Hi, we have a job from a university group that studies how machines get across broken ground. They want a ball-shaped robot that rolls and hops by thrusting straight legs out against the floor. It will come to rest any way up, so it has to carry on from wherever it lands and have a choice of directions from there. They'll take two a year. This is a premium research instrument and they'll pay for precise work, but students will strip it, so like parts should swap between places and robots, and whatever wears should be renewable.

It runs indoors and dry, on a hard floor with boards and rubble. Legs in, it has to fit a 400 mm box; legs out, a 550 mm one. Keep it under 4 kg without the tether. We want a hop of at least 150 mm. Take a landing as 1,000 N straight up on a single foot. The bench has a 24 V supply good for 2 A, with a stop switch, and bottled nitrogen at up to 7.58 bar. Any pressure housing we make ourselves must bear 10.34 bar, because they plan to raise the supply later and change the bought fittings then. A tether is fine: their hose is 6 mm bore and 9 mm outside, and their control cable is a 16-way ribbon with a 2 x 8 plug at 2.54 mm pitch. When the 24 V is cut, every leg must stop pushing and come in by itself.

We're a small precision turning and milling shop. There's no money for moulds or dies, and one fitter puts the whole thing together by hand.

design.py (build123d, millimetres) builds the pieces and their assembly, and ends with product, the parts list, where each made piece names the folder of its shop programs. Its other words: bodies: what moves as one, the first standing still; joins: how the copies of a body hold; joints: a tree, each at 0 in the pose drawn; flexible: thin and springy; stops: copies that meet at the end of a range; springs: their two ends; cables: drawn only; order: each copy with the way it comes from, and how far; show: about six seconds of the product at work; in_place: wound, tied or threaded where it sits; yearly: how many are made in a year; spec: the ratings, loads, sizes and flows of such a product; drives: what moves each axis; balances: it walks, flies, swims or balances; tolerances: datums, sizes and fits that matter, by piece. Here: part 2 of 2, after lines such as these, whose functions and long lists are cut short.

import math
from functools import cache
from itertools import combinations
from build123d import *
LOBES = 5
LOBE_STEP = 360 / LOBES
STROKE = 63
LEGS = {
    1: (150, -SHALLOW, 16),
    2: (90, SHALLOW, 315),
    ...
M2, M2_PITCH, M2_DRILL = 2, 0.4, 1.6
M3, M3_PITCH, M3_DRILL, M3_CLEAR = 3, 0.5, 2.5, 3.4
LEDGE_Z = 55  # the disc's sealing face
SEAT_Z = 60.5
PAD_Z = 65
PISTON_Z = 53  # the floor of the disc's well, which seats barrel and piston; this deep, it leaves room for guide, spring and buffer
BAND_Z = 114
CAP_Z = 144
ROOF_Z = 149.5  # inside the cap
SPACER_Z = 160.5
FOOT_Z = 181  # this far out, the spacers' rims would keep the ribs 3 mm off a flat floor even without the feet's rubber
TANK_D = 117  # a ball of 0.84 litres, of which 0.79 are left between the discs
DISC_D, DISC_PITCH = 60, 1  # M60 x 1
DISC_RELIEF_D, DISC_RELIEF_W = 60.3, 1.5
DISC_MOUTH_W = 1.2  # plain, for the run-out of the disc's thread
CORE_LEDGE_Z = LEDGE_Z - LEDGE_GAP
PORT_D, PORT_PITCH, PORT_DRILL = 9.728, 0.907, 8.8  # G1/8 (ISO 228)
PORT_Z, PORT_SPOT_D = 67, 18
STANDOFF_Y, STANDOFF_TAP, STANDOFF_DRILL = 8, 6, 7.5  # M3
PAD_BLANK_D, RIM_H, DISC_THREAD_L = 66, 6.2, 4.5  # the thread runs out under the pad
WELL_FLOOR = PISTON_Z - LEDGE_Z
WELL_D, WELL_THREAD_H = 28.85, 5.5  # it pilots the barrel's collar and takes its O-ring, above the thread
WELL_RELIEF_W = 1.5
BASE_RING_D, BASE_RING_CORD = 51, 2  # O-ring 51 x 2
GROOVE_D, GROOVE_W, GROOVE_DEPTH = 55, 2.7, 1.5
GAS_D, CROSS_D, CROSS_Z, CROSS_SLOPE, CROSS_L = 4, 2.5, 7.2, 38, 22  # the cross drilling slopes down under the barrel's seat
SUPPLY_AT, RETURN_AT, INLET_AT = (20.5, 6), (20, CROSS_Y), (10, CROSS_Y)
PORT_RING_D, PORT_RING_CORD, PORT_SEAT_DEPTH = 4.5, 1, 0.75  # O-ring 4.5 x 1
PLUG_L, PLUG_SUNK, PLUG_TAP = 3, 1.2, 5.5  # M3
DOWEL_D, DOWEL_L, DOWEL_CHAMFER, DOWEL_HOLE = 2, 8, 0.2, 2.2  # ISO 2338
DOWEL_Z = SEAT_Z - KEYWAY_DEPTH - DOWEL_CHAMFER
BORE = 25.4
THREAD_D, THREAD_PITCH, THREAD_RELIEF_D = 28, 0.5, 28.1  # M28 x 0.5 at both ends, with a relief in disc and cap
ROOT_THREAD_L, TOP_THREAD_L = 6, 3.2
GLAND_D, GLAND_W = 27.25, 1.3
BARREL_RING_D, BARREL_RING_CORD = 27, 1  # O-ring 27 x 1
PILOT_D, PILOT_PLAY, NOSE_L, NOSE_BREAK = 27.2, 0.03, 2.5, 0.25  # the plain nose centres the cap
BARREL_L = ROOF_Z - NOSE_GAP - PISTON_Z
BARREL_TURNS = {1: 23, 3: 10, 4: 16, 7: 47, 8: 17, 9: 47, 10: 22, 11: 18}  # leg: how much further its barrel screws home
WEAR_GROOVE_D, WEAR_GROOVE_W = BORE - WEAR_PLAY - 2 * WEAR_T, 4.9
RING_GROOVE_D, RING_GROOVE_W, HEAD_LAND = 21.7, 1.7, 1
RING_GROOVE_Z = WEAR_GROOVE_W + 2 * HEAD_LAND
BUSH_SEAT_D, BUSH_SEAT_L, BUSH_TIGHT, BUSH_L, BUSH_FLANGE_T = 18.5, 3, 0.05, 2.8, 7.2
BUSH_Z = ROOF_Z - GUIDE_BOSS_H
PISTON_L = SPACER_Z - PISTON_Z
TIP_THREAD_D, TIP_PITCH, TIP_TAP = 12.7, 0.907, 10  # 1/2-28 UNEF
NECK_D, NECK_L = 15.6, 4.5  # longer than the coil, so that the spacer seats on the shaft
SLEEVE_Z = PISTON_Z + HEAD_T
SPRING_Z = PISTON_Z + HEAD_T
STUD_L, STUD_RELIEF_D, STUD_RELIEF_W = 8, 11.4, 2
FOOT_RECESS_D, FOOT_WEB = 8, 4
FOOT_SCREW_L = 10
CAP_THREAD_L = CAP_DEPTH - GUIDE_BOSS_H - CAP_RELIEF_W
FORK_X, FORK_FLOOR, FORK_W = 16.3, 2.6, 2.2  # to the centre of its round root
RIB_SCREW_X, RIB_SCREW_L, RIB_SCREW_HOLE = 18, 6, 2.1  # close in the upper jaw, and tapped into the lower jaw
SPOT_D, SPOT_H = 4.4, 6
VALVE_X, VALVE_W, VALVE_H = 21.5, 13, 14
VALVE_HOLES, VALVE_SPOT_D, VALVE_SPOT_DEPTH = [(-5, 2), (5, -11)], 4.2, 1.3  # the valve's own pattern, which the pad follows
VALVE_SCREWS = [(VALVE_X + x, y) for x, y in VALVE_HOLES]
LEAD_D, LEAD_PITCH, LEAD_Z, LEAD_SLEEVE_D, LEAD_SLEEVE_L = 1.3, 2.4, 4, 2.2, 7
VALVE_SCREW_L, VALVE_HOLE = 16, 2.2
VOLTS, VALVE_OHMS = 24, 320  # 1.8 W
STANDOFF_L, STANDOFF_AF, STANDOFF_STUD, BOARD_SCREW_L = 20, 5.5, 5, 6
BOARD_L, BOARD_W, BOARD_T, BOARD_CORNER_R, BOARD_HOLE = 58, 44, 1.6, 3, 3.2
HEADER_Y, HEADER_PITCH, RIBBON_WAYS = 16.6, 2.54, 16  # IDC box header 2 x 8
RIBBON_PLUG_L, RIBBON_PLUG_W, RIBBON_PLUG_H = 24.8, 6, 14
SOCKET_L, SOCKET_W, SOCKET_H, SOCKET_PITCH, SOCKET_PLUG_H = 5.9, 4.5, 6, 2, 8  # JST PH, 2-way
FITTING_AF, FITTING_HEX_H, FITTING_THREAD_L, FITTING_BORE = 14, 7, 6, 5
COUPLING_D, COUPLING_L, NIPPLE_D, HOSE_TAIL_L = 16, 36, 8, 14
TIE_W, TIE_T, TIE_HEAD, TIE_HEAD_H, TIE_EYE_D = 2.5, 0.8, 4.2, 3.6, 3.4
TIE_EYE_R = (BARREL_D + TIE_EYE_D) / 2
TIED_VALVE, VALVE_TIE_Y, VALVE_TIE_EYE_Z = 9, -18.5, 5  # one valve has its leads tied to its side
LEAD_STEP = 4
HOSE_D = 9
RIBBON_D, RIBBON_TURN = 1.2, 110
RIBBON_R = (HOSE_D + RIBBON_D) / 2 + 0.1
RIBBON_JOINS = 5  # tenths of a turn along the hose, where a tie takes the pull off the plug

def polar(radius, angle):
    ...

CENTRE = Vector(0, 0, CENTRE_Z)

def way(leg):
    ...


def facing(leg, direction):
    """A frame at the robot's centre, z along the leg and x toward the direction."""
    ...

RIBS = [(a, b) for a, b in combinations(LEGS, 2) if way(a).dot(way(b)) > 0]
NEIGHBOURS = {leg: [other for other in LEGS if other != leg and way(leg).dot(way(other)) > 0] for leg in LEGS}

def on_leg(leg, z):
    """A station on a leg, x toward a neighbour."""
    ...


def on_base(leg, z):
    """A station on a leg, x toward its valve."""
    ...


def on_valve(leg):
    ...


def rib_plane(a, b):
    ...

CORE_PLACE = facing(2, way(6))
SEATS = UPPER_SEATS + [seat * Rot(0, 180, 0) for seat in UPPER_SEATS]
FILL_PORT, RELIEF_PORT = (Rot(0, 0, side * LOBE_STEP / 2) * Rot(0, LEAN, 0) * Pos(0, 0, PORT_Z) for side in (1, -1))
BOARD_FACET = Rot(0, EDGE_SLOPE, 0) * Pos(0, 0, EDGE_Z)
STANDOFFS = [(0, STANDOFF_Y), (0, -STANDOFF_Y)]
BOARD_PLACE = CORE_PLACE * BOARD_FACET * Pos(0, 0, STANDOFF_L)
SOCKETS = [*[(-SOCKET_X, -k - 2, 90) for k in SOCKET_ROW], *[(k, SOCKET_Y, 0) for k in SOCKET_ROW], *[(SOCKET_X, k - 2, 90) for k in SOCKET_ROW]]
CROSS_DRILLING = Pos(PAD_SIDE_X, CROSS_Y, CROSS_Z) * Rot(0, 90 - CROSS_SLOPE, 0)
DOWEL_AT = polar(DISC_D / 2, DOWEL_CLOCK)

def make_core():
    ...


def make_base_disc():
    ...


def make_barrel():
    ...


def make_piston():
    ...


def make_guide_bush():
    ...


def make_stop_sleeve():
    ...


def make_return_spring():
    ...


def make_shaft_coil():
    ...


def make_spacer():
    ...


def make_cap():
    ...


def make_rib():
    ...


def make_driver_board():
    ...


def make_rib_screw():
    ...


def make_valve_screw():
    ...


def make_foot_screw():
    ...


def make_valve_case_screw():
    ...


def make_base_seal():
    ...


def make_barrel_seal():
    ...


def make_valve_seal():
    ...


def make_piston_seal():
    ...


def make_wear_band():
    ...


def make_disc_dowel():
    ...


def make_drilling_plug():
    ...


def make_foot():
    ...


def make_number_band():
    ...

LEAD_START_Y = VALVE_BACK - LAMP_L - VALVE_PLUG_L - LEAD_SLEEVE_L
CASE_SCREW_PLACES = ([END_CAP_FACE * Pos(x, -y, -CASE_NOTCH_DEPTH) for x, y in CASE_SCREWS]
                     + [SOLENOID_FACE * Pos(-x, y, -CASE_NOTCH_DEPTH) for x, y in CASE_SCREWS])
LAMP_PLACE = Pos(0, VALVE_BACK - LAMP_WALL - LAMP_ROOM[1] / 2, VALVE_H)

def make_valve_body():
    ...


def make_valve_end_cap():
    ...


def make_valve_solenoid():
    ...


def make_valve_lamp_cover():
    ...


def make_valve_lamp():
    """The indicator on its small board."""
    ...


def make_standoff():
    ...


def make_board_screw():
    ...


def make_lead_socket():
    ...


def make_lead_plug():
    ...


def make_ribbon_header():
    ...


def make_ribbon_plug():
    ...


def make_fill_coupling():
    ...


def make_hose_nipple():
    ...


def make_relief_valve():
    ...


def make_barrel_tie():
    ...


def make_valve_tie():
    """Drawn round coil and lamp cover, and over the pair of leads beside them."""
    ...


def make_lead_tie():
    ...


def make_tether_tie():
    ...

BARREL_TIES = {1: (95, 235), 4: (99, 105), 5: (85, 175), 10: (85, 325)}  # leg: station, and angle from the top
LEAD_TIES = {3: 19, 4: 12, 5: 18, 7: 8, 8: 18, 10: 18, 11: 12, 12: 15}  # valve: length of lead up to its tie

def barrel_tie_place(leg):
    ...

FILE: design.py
def through_tie(leg):
    return [tuple((barrel_tie_place(leg) * Pos(TIE_EYE_R, 0, z)).position - CENTRE) for z in (3, -3)]


VALVE_TIE_PLACE = on_valve(TIED_VALVE) * Pos(0, VALVE_TIE_Y, 0)
THROUGH_VALVE_TIE = [tuple((VALVE_TIE_PLACE * Pos((VALVE_W + TIE_EYE_D) / 2, y, VALVE_TIE_EYE_Z)).position - CENTRE) for y in (-3, 3)]

# valve: colour of its switched lead, its socket on the board, and the way there from the robot's centre
ROUTES = {
    1: ("red", 0, [
        (-105, 9, 17), (-109, 13, 15), (-104, 29, 9), (-95, 37, 6), (-44, 93, -11), (-21, 111, -13), (-15, 110, -13)]),
    2: ("green", 2, [
        (-50, 88, -5), (-49, 93, -8), (-39, 99, -8), (-25, 108, -15), (-21, 112, -17), (2, 110, -15)]),
    3: ("yellow", 5, [
        (75, 5, -66), (70, -4, -64), (70, -1, -35), (73, 21, -7), (71, 36, 3), (44, 80, -6), (36, 98, -20), (25, 104, -31)]),
    4: ("yellow", 7, [
        (-31, -37, -99), *through_tie(5), (-26, 21, -68), (-13, 67, -69), (9, 93, -63), (16, 95, -53)]),
    5: ("pink", 8, [
        (12, -50, -95), (29, -49, -96), (40, -47, -93), *through_tie(4), (32, -34, -76), (30, -6, -84), (27, 42, -82),
        (24, 66, -81), (19, 87, -74), (15, 89, -63)]),
    6: ("brown", 6, [
        (31, 98, -48), (20, 97, -42)]),
    7: ("purple", 1, [
        (-97, 45, 19), (-102, 43, 2), (-96, 37, -25), *through_tie(1), (-70, 31, -30), (-46, 62, -23), (-35, 88, -15),
        (-15, 110, -17), (-5, 107, -15)]),
    8: ("grey", 9, [
        (-71, -64, -54), (-61, -64, -57), (-52, -60, -51), (-52, -39, -32), (-58, -29, -34), (-62, 9, -49), (-44, 39, -56),
        (-22, 72, -68), (-6, 90, -68), (4, 89, -62)]),
    9: ("blue", 4, [
        (37, -25, 87), (30, -32, 81), (35, -33, 68), (45, -22, 61), *THROUGH_VALVE_TIE, (60, -1, 50), (68, 5, 37), (70, 18, 15),
        (53, 66, -2), (45, 87, -11), (41, 97, -16), (23, 105, -25)]),
    10: ("orange", 3, [
        (51, -74, 55), (61, -69, 55), (78, -49, 42), *through_tie(10), (74, 21, 14), (71, 33, 12), (40, 81, -5),
        (25, 109, -16), (19, 109, -15)]),
    11: ("white", 11, [
        (-41, -20, 87), (-46, -17, 85), (-50, -17, 80), (-60, -32, 57), (-58, -37, 40), (-73, -20, 23), (-72, 17, -21),
        (-53, 38, -44), (-35, 70, -64), (-33, 75, -66), (-17, 91, -65)]),
    12: ("orange", 10, [
        (40, -73, -59), (37, -71, -64), (16, -53, -58), (13, -48, -57), (3, -35, -64), (-3, -26, -68), (-11, -4, -72),
        (-18, 50, -65), (-18, 80, -66), (-16, 85, -67), (-6, 90, -64)]),
}
HOSE_ROUTE = [(-66, 160, -61), (-90, 240, -101), (-130, 340, -142), (-198, 383, -147), (-290, 428, -147), (-400, 453, -147)]
RAINBOW = ["brown", "red", "orange", "yellow", "green", "blue", "purple", "grey", "white", "black"]
COLOURS = {"brown": "#6b4226", "red": "#c8281e", "orange": "#f07a28", "yellow": "#e0c832", "green": "#2f8f4e", "blue": "#2a62b8",
           "purple": "#6f559b", "grey": "#8a8a8a", "white": "#e8e4da", "black": "#161616", "pink": "#d98b6a"}


def socket_place(k):
    x, y, turn = SOCKETS[k]
    return BOARD_PLACE * Pos(x, y, BOARD_T) * Rot(0, 0, turn)


def lead_ends(leg):
    return (Plane(on_valve(leg) * Pos(0, LEAD_START_Y, VALVE_H + LEAD_Z) * Rot(90, 0, 0)),
            Plane(socket_place(ROUTES[leg][1]) * Pos(0, 0, SOCKET_PLUG_H)))


@cache
def lead_path(leg):
    start, end = lead_ends(leg)
    return Edge.make_spline([start.origin, *[CENTRE + Vector(p) for p in ROUTES[leg][2]], end.origin], [start.z_dir, -end.z_dir], scale=False)


def stations(path, across, step):
    """Frames at even steps along a path, z along it and x carried on without twist."""
    count, frames = round(path.length / step), []
    for k in range(count + 1):
        along = path % (k / count)
        across = (across - along * across.dot(along)).normalized()
        frames.append(Plane(path @ (k / count), x_dir=across, z_dir=along))
    return frames


def cable(d, finish, points, first=None, last=None):
    ways = [(b - a).normalized() for a, b in zip([points[0], *points], [*points[1:], points[-1]])]
    ways[0], ways[-1] = first or ways[0], last or ways[-1]
    return {"d": d, "finish": finish, "through": [["body", [round(v, 2) for v in p], [round(v, 3) for v in w]] for p, w in zip(points, ways)]}


def valve_leads(leg):
    """A lightly twisted pair, from the valve's plug to its plug on the board."""
    start, end = lead_ends(leg)
    frames = stations(lead_path(leg), start.x_dir, LEAD_STEP)
    twist = 360 + math.degrees(math.atan2(end.x_dir.dot(frames[-1].y_dir), end.x_dir.dot(frames[-1].x_dir)))
    gaps = [LEAD_PITCH, *[LEAD_D + 0.1] * (len(frames) - 2), SOCKET_PITCH]
    return [cable(LEAD_D, f"{COLOURS[colour]} plastic",
                  [f.from_local_coords((*polar(side * gap / 2, twist * k / (len(frames) - 1)), 0)) for k, (f, gap) in enumerate(zip(frames, gaps))],
                  start.z_dir, -end.z_dir)
            for side, colour in ((1, ROUTES[leg][0]), (-1, "black"))]


def lead_tie_place(leg):
    path = lead_path(leg)
    at, along = path @ (LEAD_TIES[leg] / path.length), path % (LEAD_TIES[leg] / path.length)
    outward = at - CENTRE
    return Plane(at, x_dir=outward - along * outward.dot(along), z_dir=along).location


HOSE_START = Plane(CORE_PLACE * FILL_PORT * Pos(0, 0, COUPLING_L + HOSE_TAIL_L))
HOSE_PATH = Edge.make_spline([HOSE_START.origin, *[CENTRE + Vector(p) for p in HOSE_ROUTE]], [HOSE_START.z_dir, Vector(-1, 0.2, 0).normalized()], scale=False)
HEADER_PLACE = BOARD_PLACE * Pos(0, HEADER_Y, BOARD_T)
HOSE_FRAMES = stations(HOSE_PATH, -Plane(HEADER_PLACE).y_dir, RIBBON_TURN / 10)


def tether():
    """The hose, with the ribbon wound round it; both run on to the bench."""
    plug = Plane(HEADER_PLACE * Pos(0, 0, RIBBON_PLUG_H))
    frames, strands = HOSE_FRAMES, []
    for k in range(RIBBON_WAYS):
        off = (k - (RIBBON_WAYS - 1) / 2) * HEADER_PITCH / 2
        wound = [f.from_local_coords((*polar(RIBBON_R, math.degrees(off / RIBBON_R) + 36 * step), 0)) for step, f in enumerate(frames[RIBBON_JOINS:])]
        root = plug.from_local_coords((off, 0, 0))
        strands.append(cable(RIBBON_D, f"{COLOURS[RAINBOW[k % 10]]} plastic", [root, root + plug.z_dir * 12, *wound], plug.z_dir))
    return [cable(HOSE_D, "#d8d4c8 plastic", [f.origin for f in frames[::3]] + [frames[-1].origin] * bool((len(frames) - 1) % 3), HOSE_START.z_dir), *strands]


# ---------------------------------------------------------------- product

def thread(male, d, pitch, start, end):
    return {"male": male, "d": d, "pitch": pitch, "from": list(start), "to": list(end)}


def axial(male, d, pitch, z0, z1, at=Location()):
    return thread(male, d, pitch, (at * Pos(0, 0, z0)).position, (at * Pos(0, 0, z1)).position)


def put(copies, direction, travel):
    return {"put": [copies] if isinstance(copies, str) else copies, "from": list(direction), "travel": travel}


def each(piece, leg, count):
    return [f"{piece}-{count * (leg - 1) + k + 1}" for k in range(count)]


def valve_parts(leg):
    return [f"Valve {part}-{leg}" for part in ("body", "end cap", "solenoid", "lamp", "lamp cover")] + each("Valve case screw", leg, len(CASE_SCREW_PLACES))


def base_steps(leg):
    return [{"group": f"base {leg}", "steps": [
                {"put": [f"Base disc-{leg}"]},
                put(f"Base seal-{leg}", -way(leg), 5),
                put(f"Drilling plug-{leg}", Plane(on_base(leg, 0) * CROSS_DRILLING).z_dir, 8)]},
            put(f"@base {leg}", way(leg), 40)]


def valve_steps(leg):
    return [put(f"Disc dowel-{leg}", way(leg), 20),
            put(each("Valve seal", leg, 2), way(leg), 40), put(valve_parts(leg), way(leg), 50), put(each("Valve screw", leg, 2), way(leg), 40)]


def cylinder_steps(leg):
    ties = [{"put": [f"Barrel tie-{list(BARREL_TIES).index(leg) + 1}"], "in_place": "tied"}] if leg in BARREL_TIES else []
    return [{"group": f"barrel {leg}", "steps": [{"put": [f"Barrel-{leg}"]}, put(f"Barrel seal-{leg}", -way(leg), 10)]},
            put(f"@barrel {leg}", way(leg), 60), {"put": [f"Number band-{leg}"], "in_place": "wound"}, *ties,
            {"group": f"piston {leg}", "steps": [{"put": [f"Piston-{leg}"]}, put(f"Piston seal-{leg}", -way(leg), 10), put(f"Wear band-{leg}", -way(leg), 10),
                                                 put(f"Stop sleeve-{leg}", way(leg), 100), put(f"Spacer-{leg}", way(leg), 20)]},
            put(f"@piston {leg}", way(leg), 100), put(f"Return spring-{leg}", way(leg), 125),
            {"group": f"cap {leg}", "steps": [{"put": [f"Cap-{leg}"]}, put(f"Guide bush-{leg}", -way(leg), 10)]},
            put(f"@cap {leg}", way(leg), 45)]


def rib_step(k):
    plane = rib_plane(*RIBS[k])
    return {"put": [f"Rib-{k + 1}"], "path": [list(plane.z_dir * 10), list(plane.y_dir * 50)]}


def foot_steps(leg):
    return [put(each("Rib screw", leg, LOBES), way(leg), 20),
            *[put(f"{piece}-{leg}", way(leg), 30) for piece in ("Shaft coil", "Foot", "Foot screw")]]


def fire(legs, seconds):
    """These legs' valves open; all others vent."""
    return {"move": {f"stroke {n}": STROKE if n in legs else 0 for n in LEGS}, "seconds": seconds}


def gas_ways(leg):
    """From the hose through the core to the valve, and from the valve to the room under the piston."""
    supply, outlet = (list((on_base(leg, PAD_Z + 2) * Pos(at)).position) for at in (SUPPLY_AT, RETURN_AT))
    return [{"of": "nitrogen", "bar": CHARGE_BAR, "in": list(HOSE_START.origin - HOSE_START.z_dir * 2), "out": supply, "bore": GAS_D},
            {"of": "nitrogen", "bar": CHARGE_BAR, "in": outlet, "out": list((on_base(leg, PISTON_Z - 1) * Pos(INLET_AT)).position), "bore": CROSS_D}]


CHARGE_BAR, TOP_BAR = 7.58, 10.34  # the limits of the spool valves, and of core and barrels
BOARD_UP = Plane(BOARD_PLACE).z_dir
ALUMINIUM, STRONG_ALUMINIUM = "aluminium 6061-T6", "aluminium 7075-T6"
VALVE = "3/2 solenoid spool valve, Numatics M10 type, 24 V 1.8 W, 0.758 MPa, with lamp and plug"
COUPLING = "self-closing quick coupling set DN5, G1/8 with captive seal and 6 mm hose nipple, 35 bar"
THRUST = [round(mpa * math.pi * BORE ** 2 / 4) for mpa in (0.689, 0.758)]  # at the usual and the highest charge
LANDING_N = 1000  # on a single foot, as the brief gives it
STANDING, STEERING = [4, 5, 6], [1, 10]
ROLLING_ORDER = [6, 4, 5, 12, 8, 11, 7, 9, 2, 3]  # the trailing leg of each stance in turn

product = {
    "name": "Twelve-legged pneumatic rolling and hopping sphere",
    "yearly": 2,
    "pieces": {
        "Core": {"folder": "core", "material": ALUMINIUM, "finish": "black anodised", "threads": [
            *[axial(False, DISC_D, DISC_PITCH, SEAT_Z - DISC_MOUTH_W, CORE_LEDGE_Z + DISC_RELIEF_W, seat) for seat in SEATS]
            + [axial(False, PORT_D, PORT_PITCH, 0, TANK_D / 2 - PORT_Z, port) for port in (FILL_PORT, RELIEF_PORT)]]},
        "Base disc": {"folder": "base_disc", "material": ALUMINIUM, "finish": "aluminium", "threads": [
            axial(True, DISC_D, DISC_PITCH, 0, DISC_THREAD_L),
            axial(False, THREAD_D, THREAD_PITCH, WELL_FLOOR + WELL_THREAD_H, WELL_FLOOR + WELL_RELIEF_W)]},
        "Barrel": {"folder": "barrel", "material": STRONG_ALUMINIUM, "finish": "black anodised", "threads": [
            axial(True, THREAD_D, THREAD_PITCH, 0, ROOT_THREAD_L),
            axial(True, THREAD_D, THREAD_PITCH, BARREL_L - NOSE_L, BARREL_L - NOSE_L - TOP_THREAD_L)]},
        "Piston": {"folder": "piston", "material": STRONG_ALUMINIUM, "finish": "black anodised", "threads": [
            axial(False, TIP_THREAD_D, TIP_PITCH, PISTON_L, PISTON_L - TIP_TAP)]},
        "Guide bush": {"folder": "guide_bush", "material": "phosphor bronze", "finish": "bronze"},
        "Stop sleeve": {"folder": "stop_sleeve", "material": "TPU", "finish": "white plastic"},
        "Return spring": {"folder": "return_spring", "material": "spring steel", "finish": "blackened steel"},
        "Shaft coil": {"folder": "shaft_coil", "material": "stainless steel 304", "finish": "stainless steel", "flexible": True},  # springs over the spacer
        "Spacer": {"folder": "spacer", "material": ALUMINIUM, "finish": "aluminium", "threads": [
            axial(True, TIP_THREAD_D, TIP_PITCH, -STUD_L, -STUD_RELIEF_W)]},
        "Cap": {"folder": "cap", "material": STRONG_ALUMINIUM, "finish": "aluminium", "threads": [
            axial(False, THREAD_D, THREAD_PITCH, 0, CAP_THREAD_L),
            *[axial(False, M2, M2_PITCH, FORK_FLOOR, 0, Pos(polar(RIB_SCREW_X, k * LOBE_STEP))) for k in range(LOBES)]]},
        "Rib": {"folder": "rib", "material": "alloy steel 42CrMo4", "finish": "nickel"},
        "Driver board": {"folder": "driver_board", "material": "FR4", "finish": "green plastic"},
        "Base seal": {"bought": f"ORING {BASE_RING_D}x{BASE_RING_CORD}", "material": "rubber NBR"},
        "Barrel seal": {"bought": f"ORING {BARREL_RING_D}x{BARREL_RING_CORD}", "material": "rubber NBR"},
        "Valve seal": {"bought": f"ORING {PORT_RING_D}x{PORT_RING_CORD}", "material": "rubber NBR"},
        "Piston seal": {"bought": "step-cut piston ring of carbon-filled PTFE, 1 inch bore, 1/16 x 1/16", "material": "PTFE", "finish": "dark grey plastic",
                        "grams": 0.4, "flexible": True},  # opens at its joint to pass the head's land
        "Wear band": {"bought": "split wear ring of PTFE-filled acetal, 1 inch bore, 3/16 x 1/16", "material": "acetal (POM)", "finish": "brown plastic",
                      "grams": 0.8, "flexible": True},  # opens at its gap to pass the head's land

        "Disc dowel": {"bought": f"ISO2338 {DOWEL_D}x{DOWEL_L}", "finish": "stainless steel"},
        "Drilling plug": {"bought": f"ISO4026 M3x{PLUG_L}", "finish": "stainless steel"},
        "Rib screw": {"bought": f"ISO4762 M2x{RIB_SCREW_L}", "finish": "blackened steel"},
        "Valve screw": {"bought": f"ISO4762 M2x{VALVE_SCREW_L}", "finish": "blackened steel"},
        "Foot screw": {"bought": f"ISO7045 M3x{FOOT_SCREW_L}"},
        "Board screw": {"bought": f"ISO7045 M3x{BOARD_SCREW_L}"},
        "Foot": {"bought": "domed screw-on bumper 25.4 x 9 with moulded-in washer", "material": "rubber NBR", "finish": "black rubber", "grams": 5},
        "Number band": {"bought": "red vinyl adhesive tape, 19 mm", "material": "PVC", "finish": "#e8484a plastic", "grams": 0.3},
        "Valve body": {"bought": VALVE, "material": "aluminium", "finish": "#4f9a86 paint", "grams": 15},
        "Valve end cap": {"bought": VALVE, "material": "PBT-GF30", "finish": "black plastic", "grams": 1},
        "Valve solenoid": {"bought": VALVE, "material": "PBT-GF30", "finish": "black plastic", "grams": 28},
        "Valve lamp": {"bought": VALVE, "material": "FR4", "finish": "#4a6038 plastic", "grams": 0.3},
        "Valve lamp cover": {"bought": VALVE, "material": "PC", "finish": "clear", "grams": 1},
        "Valve case screw": {"bought": VALVE, "material": "steel", "finish": "steel", "grams": 0.1},
        "Standoff": {"bought": f"hexagon standoff M3 x {STANDOFF_L}, male and female", "material": "brass", "finish": "brass", "grams": 4, "threads": [
            axial(True, M3, M3_PITCH, 0, -STANDOFF_STUD), axial(False, M3, M3_PITCH, STANDOFF_L, STANDOFF_L - STANDOFF_TAP - 1)]},
        "Lead socket": {"bought": "JST B2B-PH-K header, 2-way, 2 A", "material": "PA6", "finish": "white plastic", "grams": 0.2},
        "Lead plug": {"bought": "JST PHR-2 plug, 2-way, 2 A", "material": "PA6", "finish": "white plastic", "grams": 0.1},
        "Ribbon header": {"bought": "IDC box header 2 x 8, 2.54 mm, 3 A", "material": "PBT-GF30", "finish": "black plastic", "grams": 2},
        "Ribbon plug": {"bought": "IDC ribbon plug 2 x 8, 2.54 mm, 1 A, with strain relief", "material": "PBT-GF30", "finish": "grey plastic", "grams": 2},
        "Fill coupling": {"bought": COUPLING, "material": "brass", "finish": "nickel", "grams": 30, "threads": [
            axial(True, PORT_D, PORT_PITCH, 0, -FITTING_THREAD_L)]},
        "Hose nipple": {"bought": COUPLING, "material": "brass", "finish": "nickel", "grams": 10},
        "Relief valve": {"bought": f"safety valve G1/8 with captive seal and bleed knob, opens at {CHARGE_BAR} bar (110 psi)", "material": "brass", "finish": "brass", "grams": 22, "threads": [
            axial(True, PORT_D, PORT_PITCH, 0, -FITTING_THREAD_L)]},
        "Barrel tie": {"bought": "cable tie 2.5 x 140", "material": "PA6", "finish": "black plastic", "grams": 0.3},
        "Valve tie": {"bought": "cable tie 2.5 x 100", "material": "PA6", "finish": "black plastic", "grams": 0.2},
        "Tether tie": {"bought": "cable tie 2.5 x 100, natural", "material": "PA6", "finish": "white plastic", "grams": 0.2},
        "Lead tie": {"bought": "cable tie 2.5 x 100", "material": "PA6", "finish": "black plastic", "grams": 0.1},
    },
    # The bush and its seat make an H7/u7 press fit (ISO 286), which, with the retaining compound, holds the bush inward.
    "tolerances": {"Guide bush": {"features": [{"at": [(BUSH_SEAT_D + BUSH_TIGHT) / 2, 0, BUSH_L / 2], "size": "js7"}]},
                   "Cap": {"features": [{"at": [BUSH_SEAT_D / 2, 0, BUSH_Z - CAP_Z + BUSH_SEAT_L / 2], "size": "H7"}]}},
    "bodies": {"body": ["Core-1"],
               **{f"leg {n}": [f"{piece}-{n}" for piece in ("Piston", "Piston seal", "Wear band", "Stop sleeve", "Shaft coil", "Spacer", "Foot", "Foot screw")] for n in LEGS}},
    # The threads of rib, valve, foot and board screws, spacers, barrels and caps are set with removable locker
    "joins": [
        *[[f"Stop sleeve-{n}", f"Piston-{n}", "press"] for n in LEGS],
        *[[f"Shaft coil-{n}", f"Piston-{n}", "press"] for n in LEGS],
        *[[f"Guide bush-{n}", f"Cap-{n}", "press"] for n in LEGS],
        *[[f"Drilling plug-{n}", f"Base disc-{n}", "glue"] for n in LEGS],  # thread sealant
        *[[f"Number band-{n}", f"Barrel-{n}", "glue"] for n in LEGS],
        *[[f"Barrel tie-{k + 1}", f"Barrel-{n}", "tie"] for k, n in enumerate(BARREL_TIES)],
        ["Valve tie-1", f"Valve solenoid-{TIED_VALVE}", "tie"],
        *[[f"Lead socket-{n}", "Driver board-1", "solder"] for n in LEGS],
        *[[f"Lead plug-{n}", f"Lead socket-{n}", "press"] for n in LEGS],  # keyed, held by friction and pulled by hand
        ["Ribbon header-1", "Driver board-1", "solder"],
        ["Ribbon plug-1", "Ribbon header-1", "press"],  # keyed, held by its contacts and pulled by hand
    ],
    "joints": [{"name": f"stroke {n}", "type": "slide", "on": "body", "moves": f"leg {n}", "at": list(on_leg(n, ROOF_Z).position),
                "axis": list(way(n)), "range": [0, STROKE]} for n in LEGS],
    "stops": [{"joint": f"stroke {n}", "at": at, "between": [f"{moving}-{n}", f"{fixed}-{n}"]}
              for n in LEGS for at, moving, fixed in ((0, "Piston", "Base disc"), (STROKE, "Stop sleeve", "Guide bush"))],
    "springs": [{"copy": f"Return spring-{n}", "from": [f"leg {n}", list(on_leg(n, SPRING_Z).position)],
                 "to": ["body", list(on_leg(n, ROOF_Z).position)]} for n in LEGS],
    # Thrust is the gas's on the piston, before the spring (4 to 27 N), the seal (5 N) and the drillings take their share; speed is at lift-off
    "drives": [{"joint": f"stroke {n}", "by": [f"Barrel-{n}", f"Piston-{n}"], "rated": THRUST[0], "peak": THRUST[1], "speed": 2300, "brake": False} for n in LEGS],
    # Supply: 24 V, 0.9 A at most, from the bench through its stop switch, on ribbon ways 12 to 16 (+) and 2, 4, 6, 8, 11 (0 V), and a 1.1 A fuse.
    # 3.3 V, 5 mA, from the board's regulator, feeds the ATmega328P and the ADXL343 accelerometer, which it reads over I2C.
    # Orders (valve, on-time, wait, checksum) come at 38400 baud over ways 1 and 3, through series resistors, with 0 V beside each.
    # Ways 5, 7, 9 and 10 program the controller, which runs on an 8 MHz resonator (0.5%), and times and limits the pulses.
    # Each valve (75 mA) has a BSS138 (220 mA) with a clamp diode on its coloured lead; the black lead is the fused 24 V.
    # There are no brakes or encoders.
    # The stop switch cuts the 24 V: all valves then vent, and the springs draw the legs in.
    # Nitrogen, usually at 0.689 MPa, comes through the hose and the coupling into the core; the relief valve opens at the valves' 0.758 MPa.
    "cables": [*[lead for n in LEGS for lead in valve_leads(n)], *tether()],
    # Threaded pieces are screwed in, not pushed. Piston and spacer are tightened on the bench, each by its two pin holes.
    # Each disc is run down to its ledge and turned back until its greased dowel drops below the pad's face.
    # Each piston's seal and wear band are opened over the lands, and held closed by the fingers as they enter the barrel.
    # Each barrel is seated on its well's floor with 4 N m, which leaves its bore round.
    # Any cap fits any barrel: it is run down to the nose and turned back until its lobes face their neighbours; ribs and locker keep it so.
    # Each rib gets its screws loosely as it goes in, and those of opposite caps are tightened in turn
    "order": [
        {"put": ["Core-1"]},
        put(["Fill coupling-1", "Hose nipple-1"], HOSE_START.z_dir, 20),
        put("Relief valve-1", Plane(CORE_PLACE * RELIEF_PORT).z_dir, 20),
        *[step for n in LEGS for step in base_steps(n)],
        put(["Standoff-1", "Standoff-2"], BOARD_UP, 20),
        *[step for n in LEGS for step in valve_steps(n)],
        {"group": "board", "steps": [{"put": ["Driver board-1"]}, put([*[f"Lead socket-{n}" for n in LEGS], "Ribbon header-1"], BOARD_UP, 10)]},
        put("@board", BOARD_UP, 50),
        put(["Board screw-1", "Board screw-2"], BOARD_UP, 30),
        put([*[f"Lead plug-{n}" for n in LEGS], "Ribbon plug-1"], BOARD_UP, 30),
        *[step for n in LEGS for step in cylinder_steps(n)],
        {"put": ["Valve tie-1", *[f"Lead tie-{k + 1}" for k in range(len(LEAD_TIES))]], "in_place": "tied"},
        *[rib_step(k) for k in range(len(RIBS))],
        *[step for n in LEGS for step in foot_steps(n)],
        {"put": ["Tether tie-1"], "in_place": "tied"},
    ],
    "balances": True,  # it steps from stance to stance and hops clear of the floor, but also stands without power
    "show": [
        fire(STANDING, 0.4), fire([], 0.5),  # a hop
        *[fire([leg], 0.35) for leg in ROLLING_ORDER],  # one turn of rolling
        fire(STEERING, 0.4), fire(LEGS, 0.6), fire([], 0.6),
    ],
    "spec": {"grams": 3511, "volts": VOLTS,
             "loads": [{"in": "Core-1", "bar": TOP_BAR}, {"in": "Barrel-4", "bar": TOP_BAR},
                       {"on": "Foot-4", "newtons": LANDING_N, "way": [0, 0, 1]}],
             "flows": [flow for n in LEGS for flow in gas_ways(n)]},
}

if __name__ == "__main__":
    core, base_disc, barrel, cap, rib = make_core(), make_base_disc(), make_barrel(), make_cap(), make_rib()
    piston, sleeve, spring, coil, spacer = make_piston(), make_stop_sleeve(), make_return_spring(), make_shaft_coil(), make_spacer()
    base_seal, barrel_seal, valve_seal = make_base_seal(), make_barrel_seal(), make_valve_seal()
    piston_seal, wear_band, bush, dowel = make_piston_seal(), make_wear_band(), make_guide_bush(), make_disc_dowel()
    foot, foot_screw, rib_screw, plug, band = make_foot(), make_foot_screw(), make_rib_screw(), make_drilling_plug(), make_number_band()
    valve_body, end_cap, solenoid = make_valve_body(), make_valve_end_cap(), make_valve_solenoid()
    lamp, lamp_cover = make_valve_lamp(), make_valve_lamp_cover()
    case_screw, valve_screw, standoff, board_screw = make_valve_case_screw(), make_valve_screw(), make_standoff(), make_board_screw()
    lead_socket, lead_plug, barrel_tie, lead_tie = make_lead_socket(), make_lead_plug(), make_barrel_tie(), make_lead_tie()
    assembly = Compound(children=[
        CORE_PLACE * core,  # Core-1
        *[on_base(n, LEDGE_Z) * base_disc for n in LEGS],  # Base disc
        *[on_leg(n, (CORE_LEDGE_Z + LEDGE_Z + GROOVE_DEPTH) / 2) * base_seal for n in LEGS],  # Base seal
        *[on_base(n, DOWEL_Z) * Pos(DOWEL_AT) * dowel for n in LEGS],  # Disc dowel
        *[on_base(n, LEDGE_Z) * CROSS_DRILLING * Pos(0, 0, -PLUG_SUNK) * plug for n in LEGS],  # Drilling plug
        *[on_leg(n, PISTON_Z + ROOT_THREAD_L + GLAND_W / 2) * barrel_seal for n in LEGS],  # Barrel seal
        *[on_leg(n, PISTON_Z) * Rot(0, 0, BARREL_TURNS.get(n, 0)) * barrel for n in LEGS],  # Barrel
        *[on_leg(n, BAND_Z) * band for n in LEGS],  # Number band
        *[on_leg(n, PISTON_Z) * piston for n in LEGS],  # Piston
        *[on_leg(n, PISTON_Z + RING_GROOVE_Z + RING_GROOVE_W / 2) * piston_seal for n in LEGS],  # Piston seal
        *[on_leg(n, PISTON_Z + HEAD_LAND + WEAR_GROOVE_W / 2) * wear_band for n in LEGS],  # Wear band
        *[on_leg(n, SLEEVE_Z) * sleeve for n in LEGS],  # Stop sleeve
        *[on_leg(n, SPRING_Z) * spring for n in LEGS],  # Return spring
        *[on_leg(n, SPACER_Z - NECK_L) * coil for n in LEGS],  # Shaft coil
        *[on_leg(n, SPACER_Z) * spacer for n in LEGS],  # Spacer
        *[on_leg(n, FOOT_Z) * foot for n in LEGS],  # Foot
        *[on_leg(n, FOOT_Z + FOOT_WEB) * foot_screw for n in LEGS],  # Foot screw
        *[on_leg(n, CAP_Z) * cap for n in LEGS],  # Cap
        *[on_leg(n, BUSH_Z) * bush for n in LEGS],  # Guide bush
        *[rib_plane(a, b).location * rib for a, b in RIBS],  # Rib
        *[facing(n, way(m)) * Pos(RIB_SCREW_X, 0, CAP_Z + SPOT_H) * rib_screw for n in LEGS for m in NEIGHBOURS[n]],  # Rib screw
        *[on_base(n, PAD_Z - PORT_SEAT_DEPTH / 2) * Pos(at) * valve_seal for n in LEGS for at in (SUPPLY_AT, RETURN_AT)],  # Valve seal
        *[on_valve(n) * valve_body for n in LEGS],  # Valve body
        *[on_valve(n) * end_cap for n in LEGS],  # Valve end cap
        *[on_valve(n) * solenoid for n in LEGS],  # Valve solenoid
        *[on_valve(n) * LAMP_PLACE * lamp for n in LEGS],  # Valve lamp
        *[on_valve(n) * lamp_cover for n in LEGS],  # Valve lamp cover
        *[on_valve(n) * at * case_screw for n in LEGS for at in CASE_SCREW_PLACES],  # Valve case screw
        *[on_base(n, PAD_Z + VALVE_H - VALVE_SPOT_DEPTH) * Pos(at) * valve_screw for n in LEGS for at in VALVE_SCREWS],  # Valve screw
        *[CORE_PLACE * BOARD_FACET * Pos(at) * standoff for at in STANDOFFS],  # Standoff
        BOARD_PLACE * make_driver_board(),  # Driver board-1
        *[BOARD_PLACE * Pos(*at, BOARD_T) * board_screw for at in STANDOFFS],  # Board screw
        *[socket_place(ROUTES[n][1]) * lead_socket for n in LEGS],  # Lead socket
        *[socket_place(ROUTES[n][1]) * lead_plug for n in LEGS],  # Lead plug
        HEADER_PLACE * make_ribbon_header(),  # Ribbon header-1
        HEADER_PLACE * make_ribbon_plug(),  # Ribbon plug-1
        CORE_PLACE * FILL_PORT * make_fill_coupling(),  # Fill coupling-1
        CORE_PLACE * FILL_PORT * Pos(0, 0, COUPLING_L) * make_hose_nipple(),  # Hose nipple-1
        CORE_PLACE * RELIEF_PORT * make_relief_valve(),  # Relief valve-1
        *[barrel_tie_place(n) * barrel_tie for n in BARREL_TIES],  # Barrel tie
        *[lead_tie_place(n) * lead_tie for n in LEAD_TIES],  # Lead tie
        VALVE_TIE_PLACE * make_valve_tie(),  # Valve tie-1
        HOSE_FRAMES[RIBBON_JOINS].location * Pos(0, 0, TIE_W) * make_tether_tie(),  # Tether tie-1
    ])
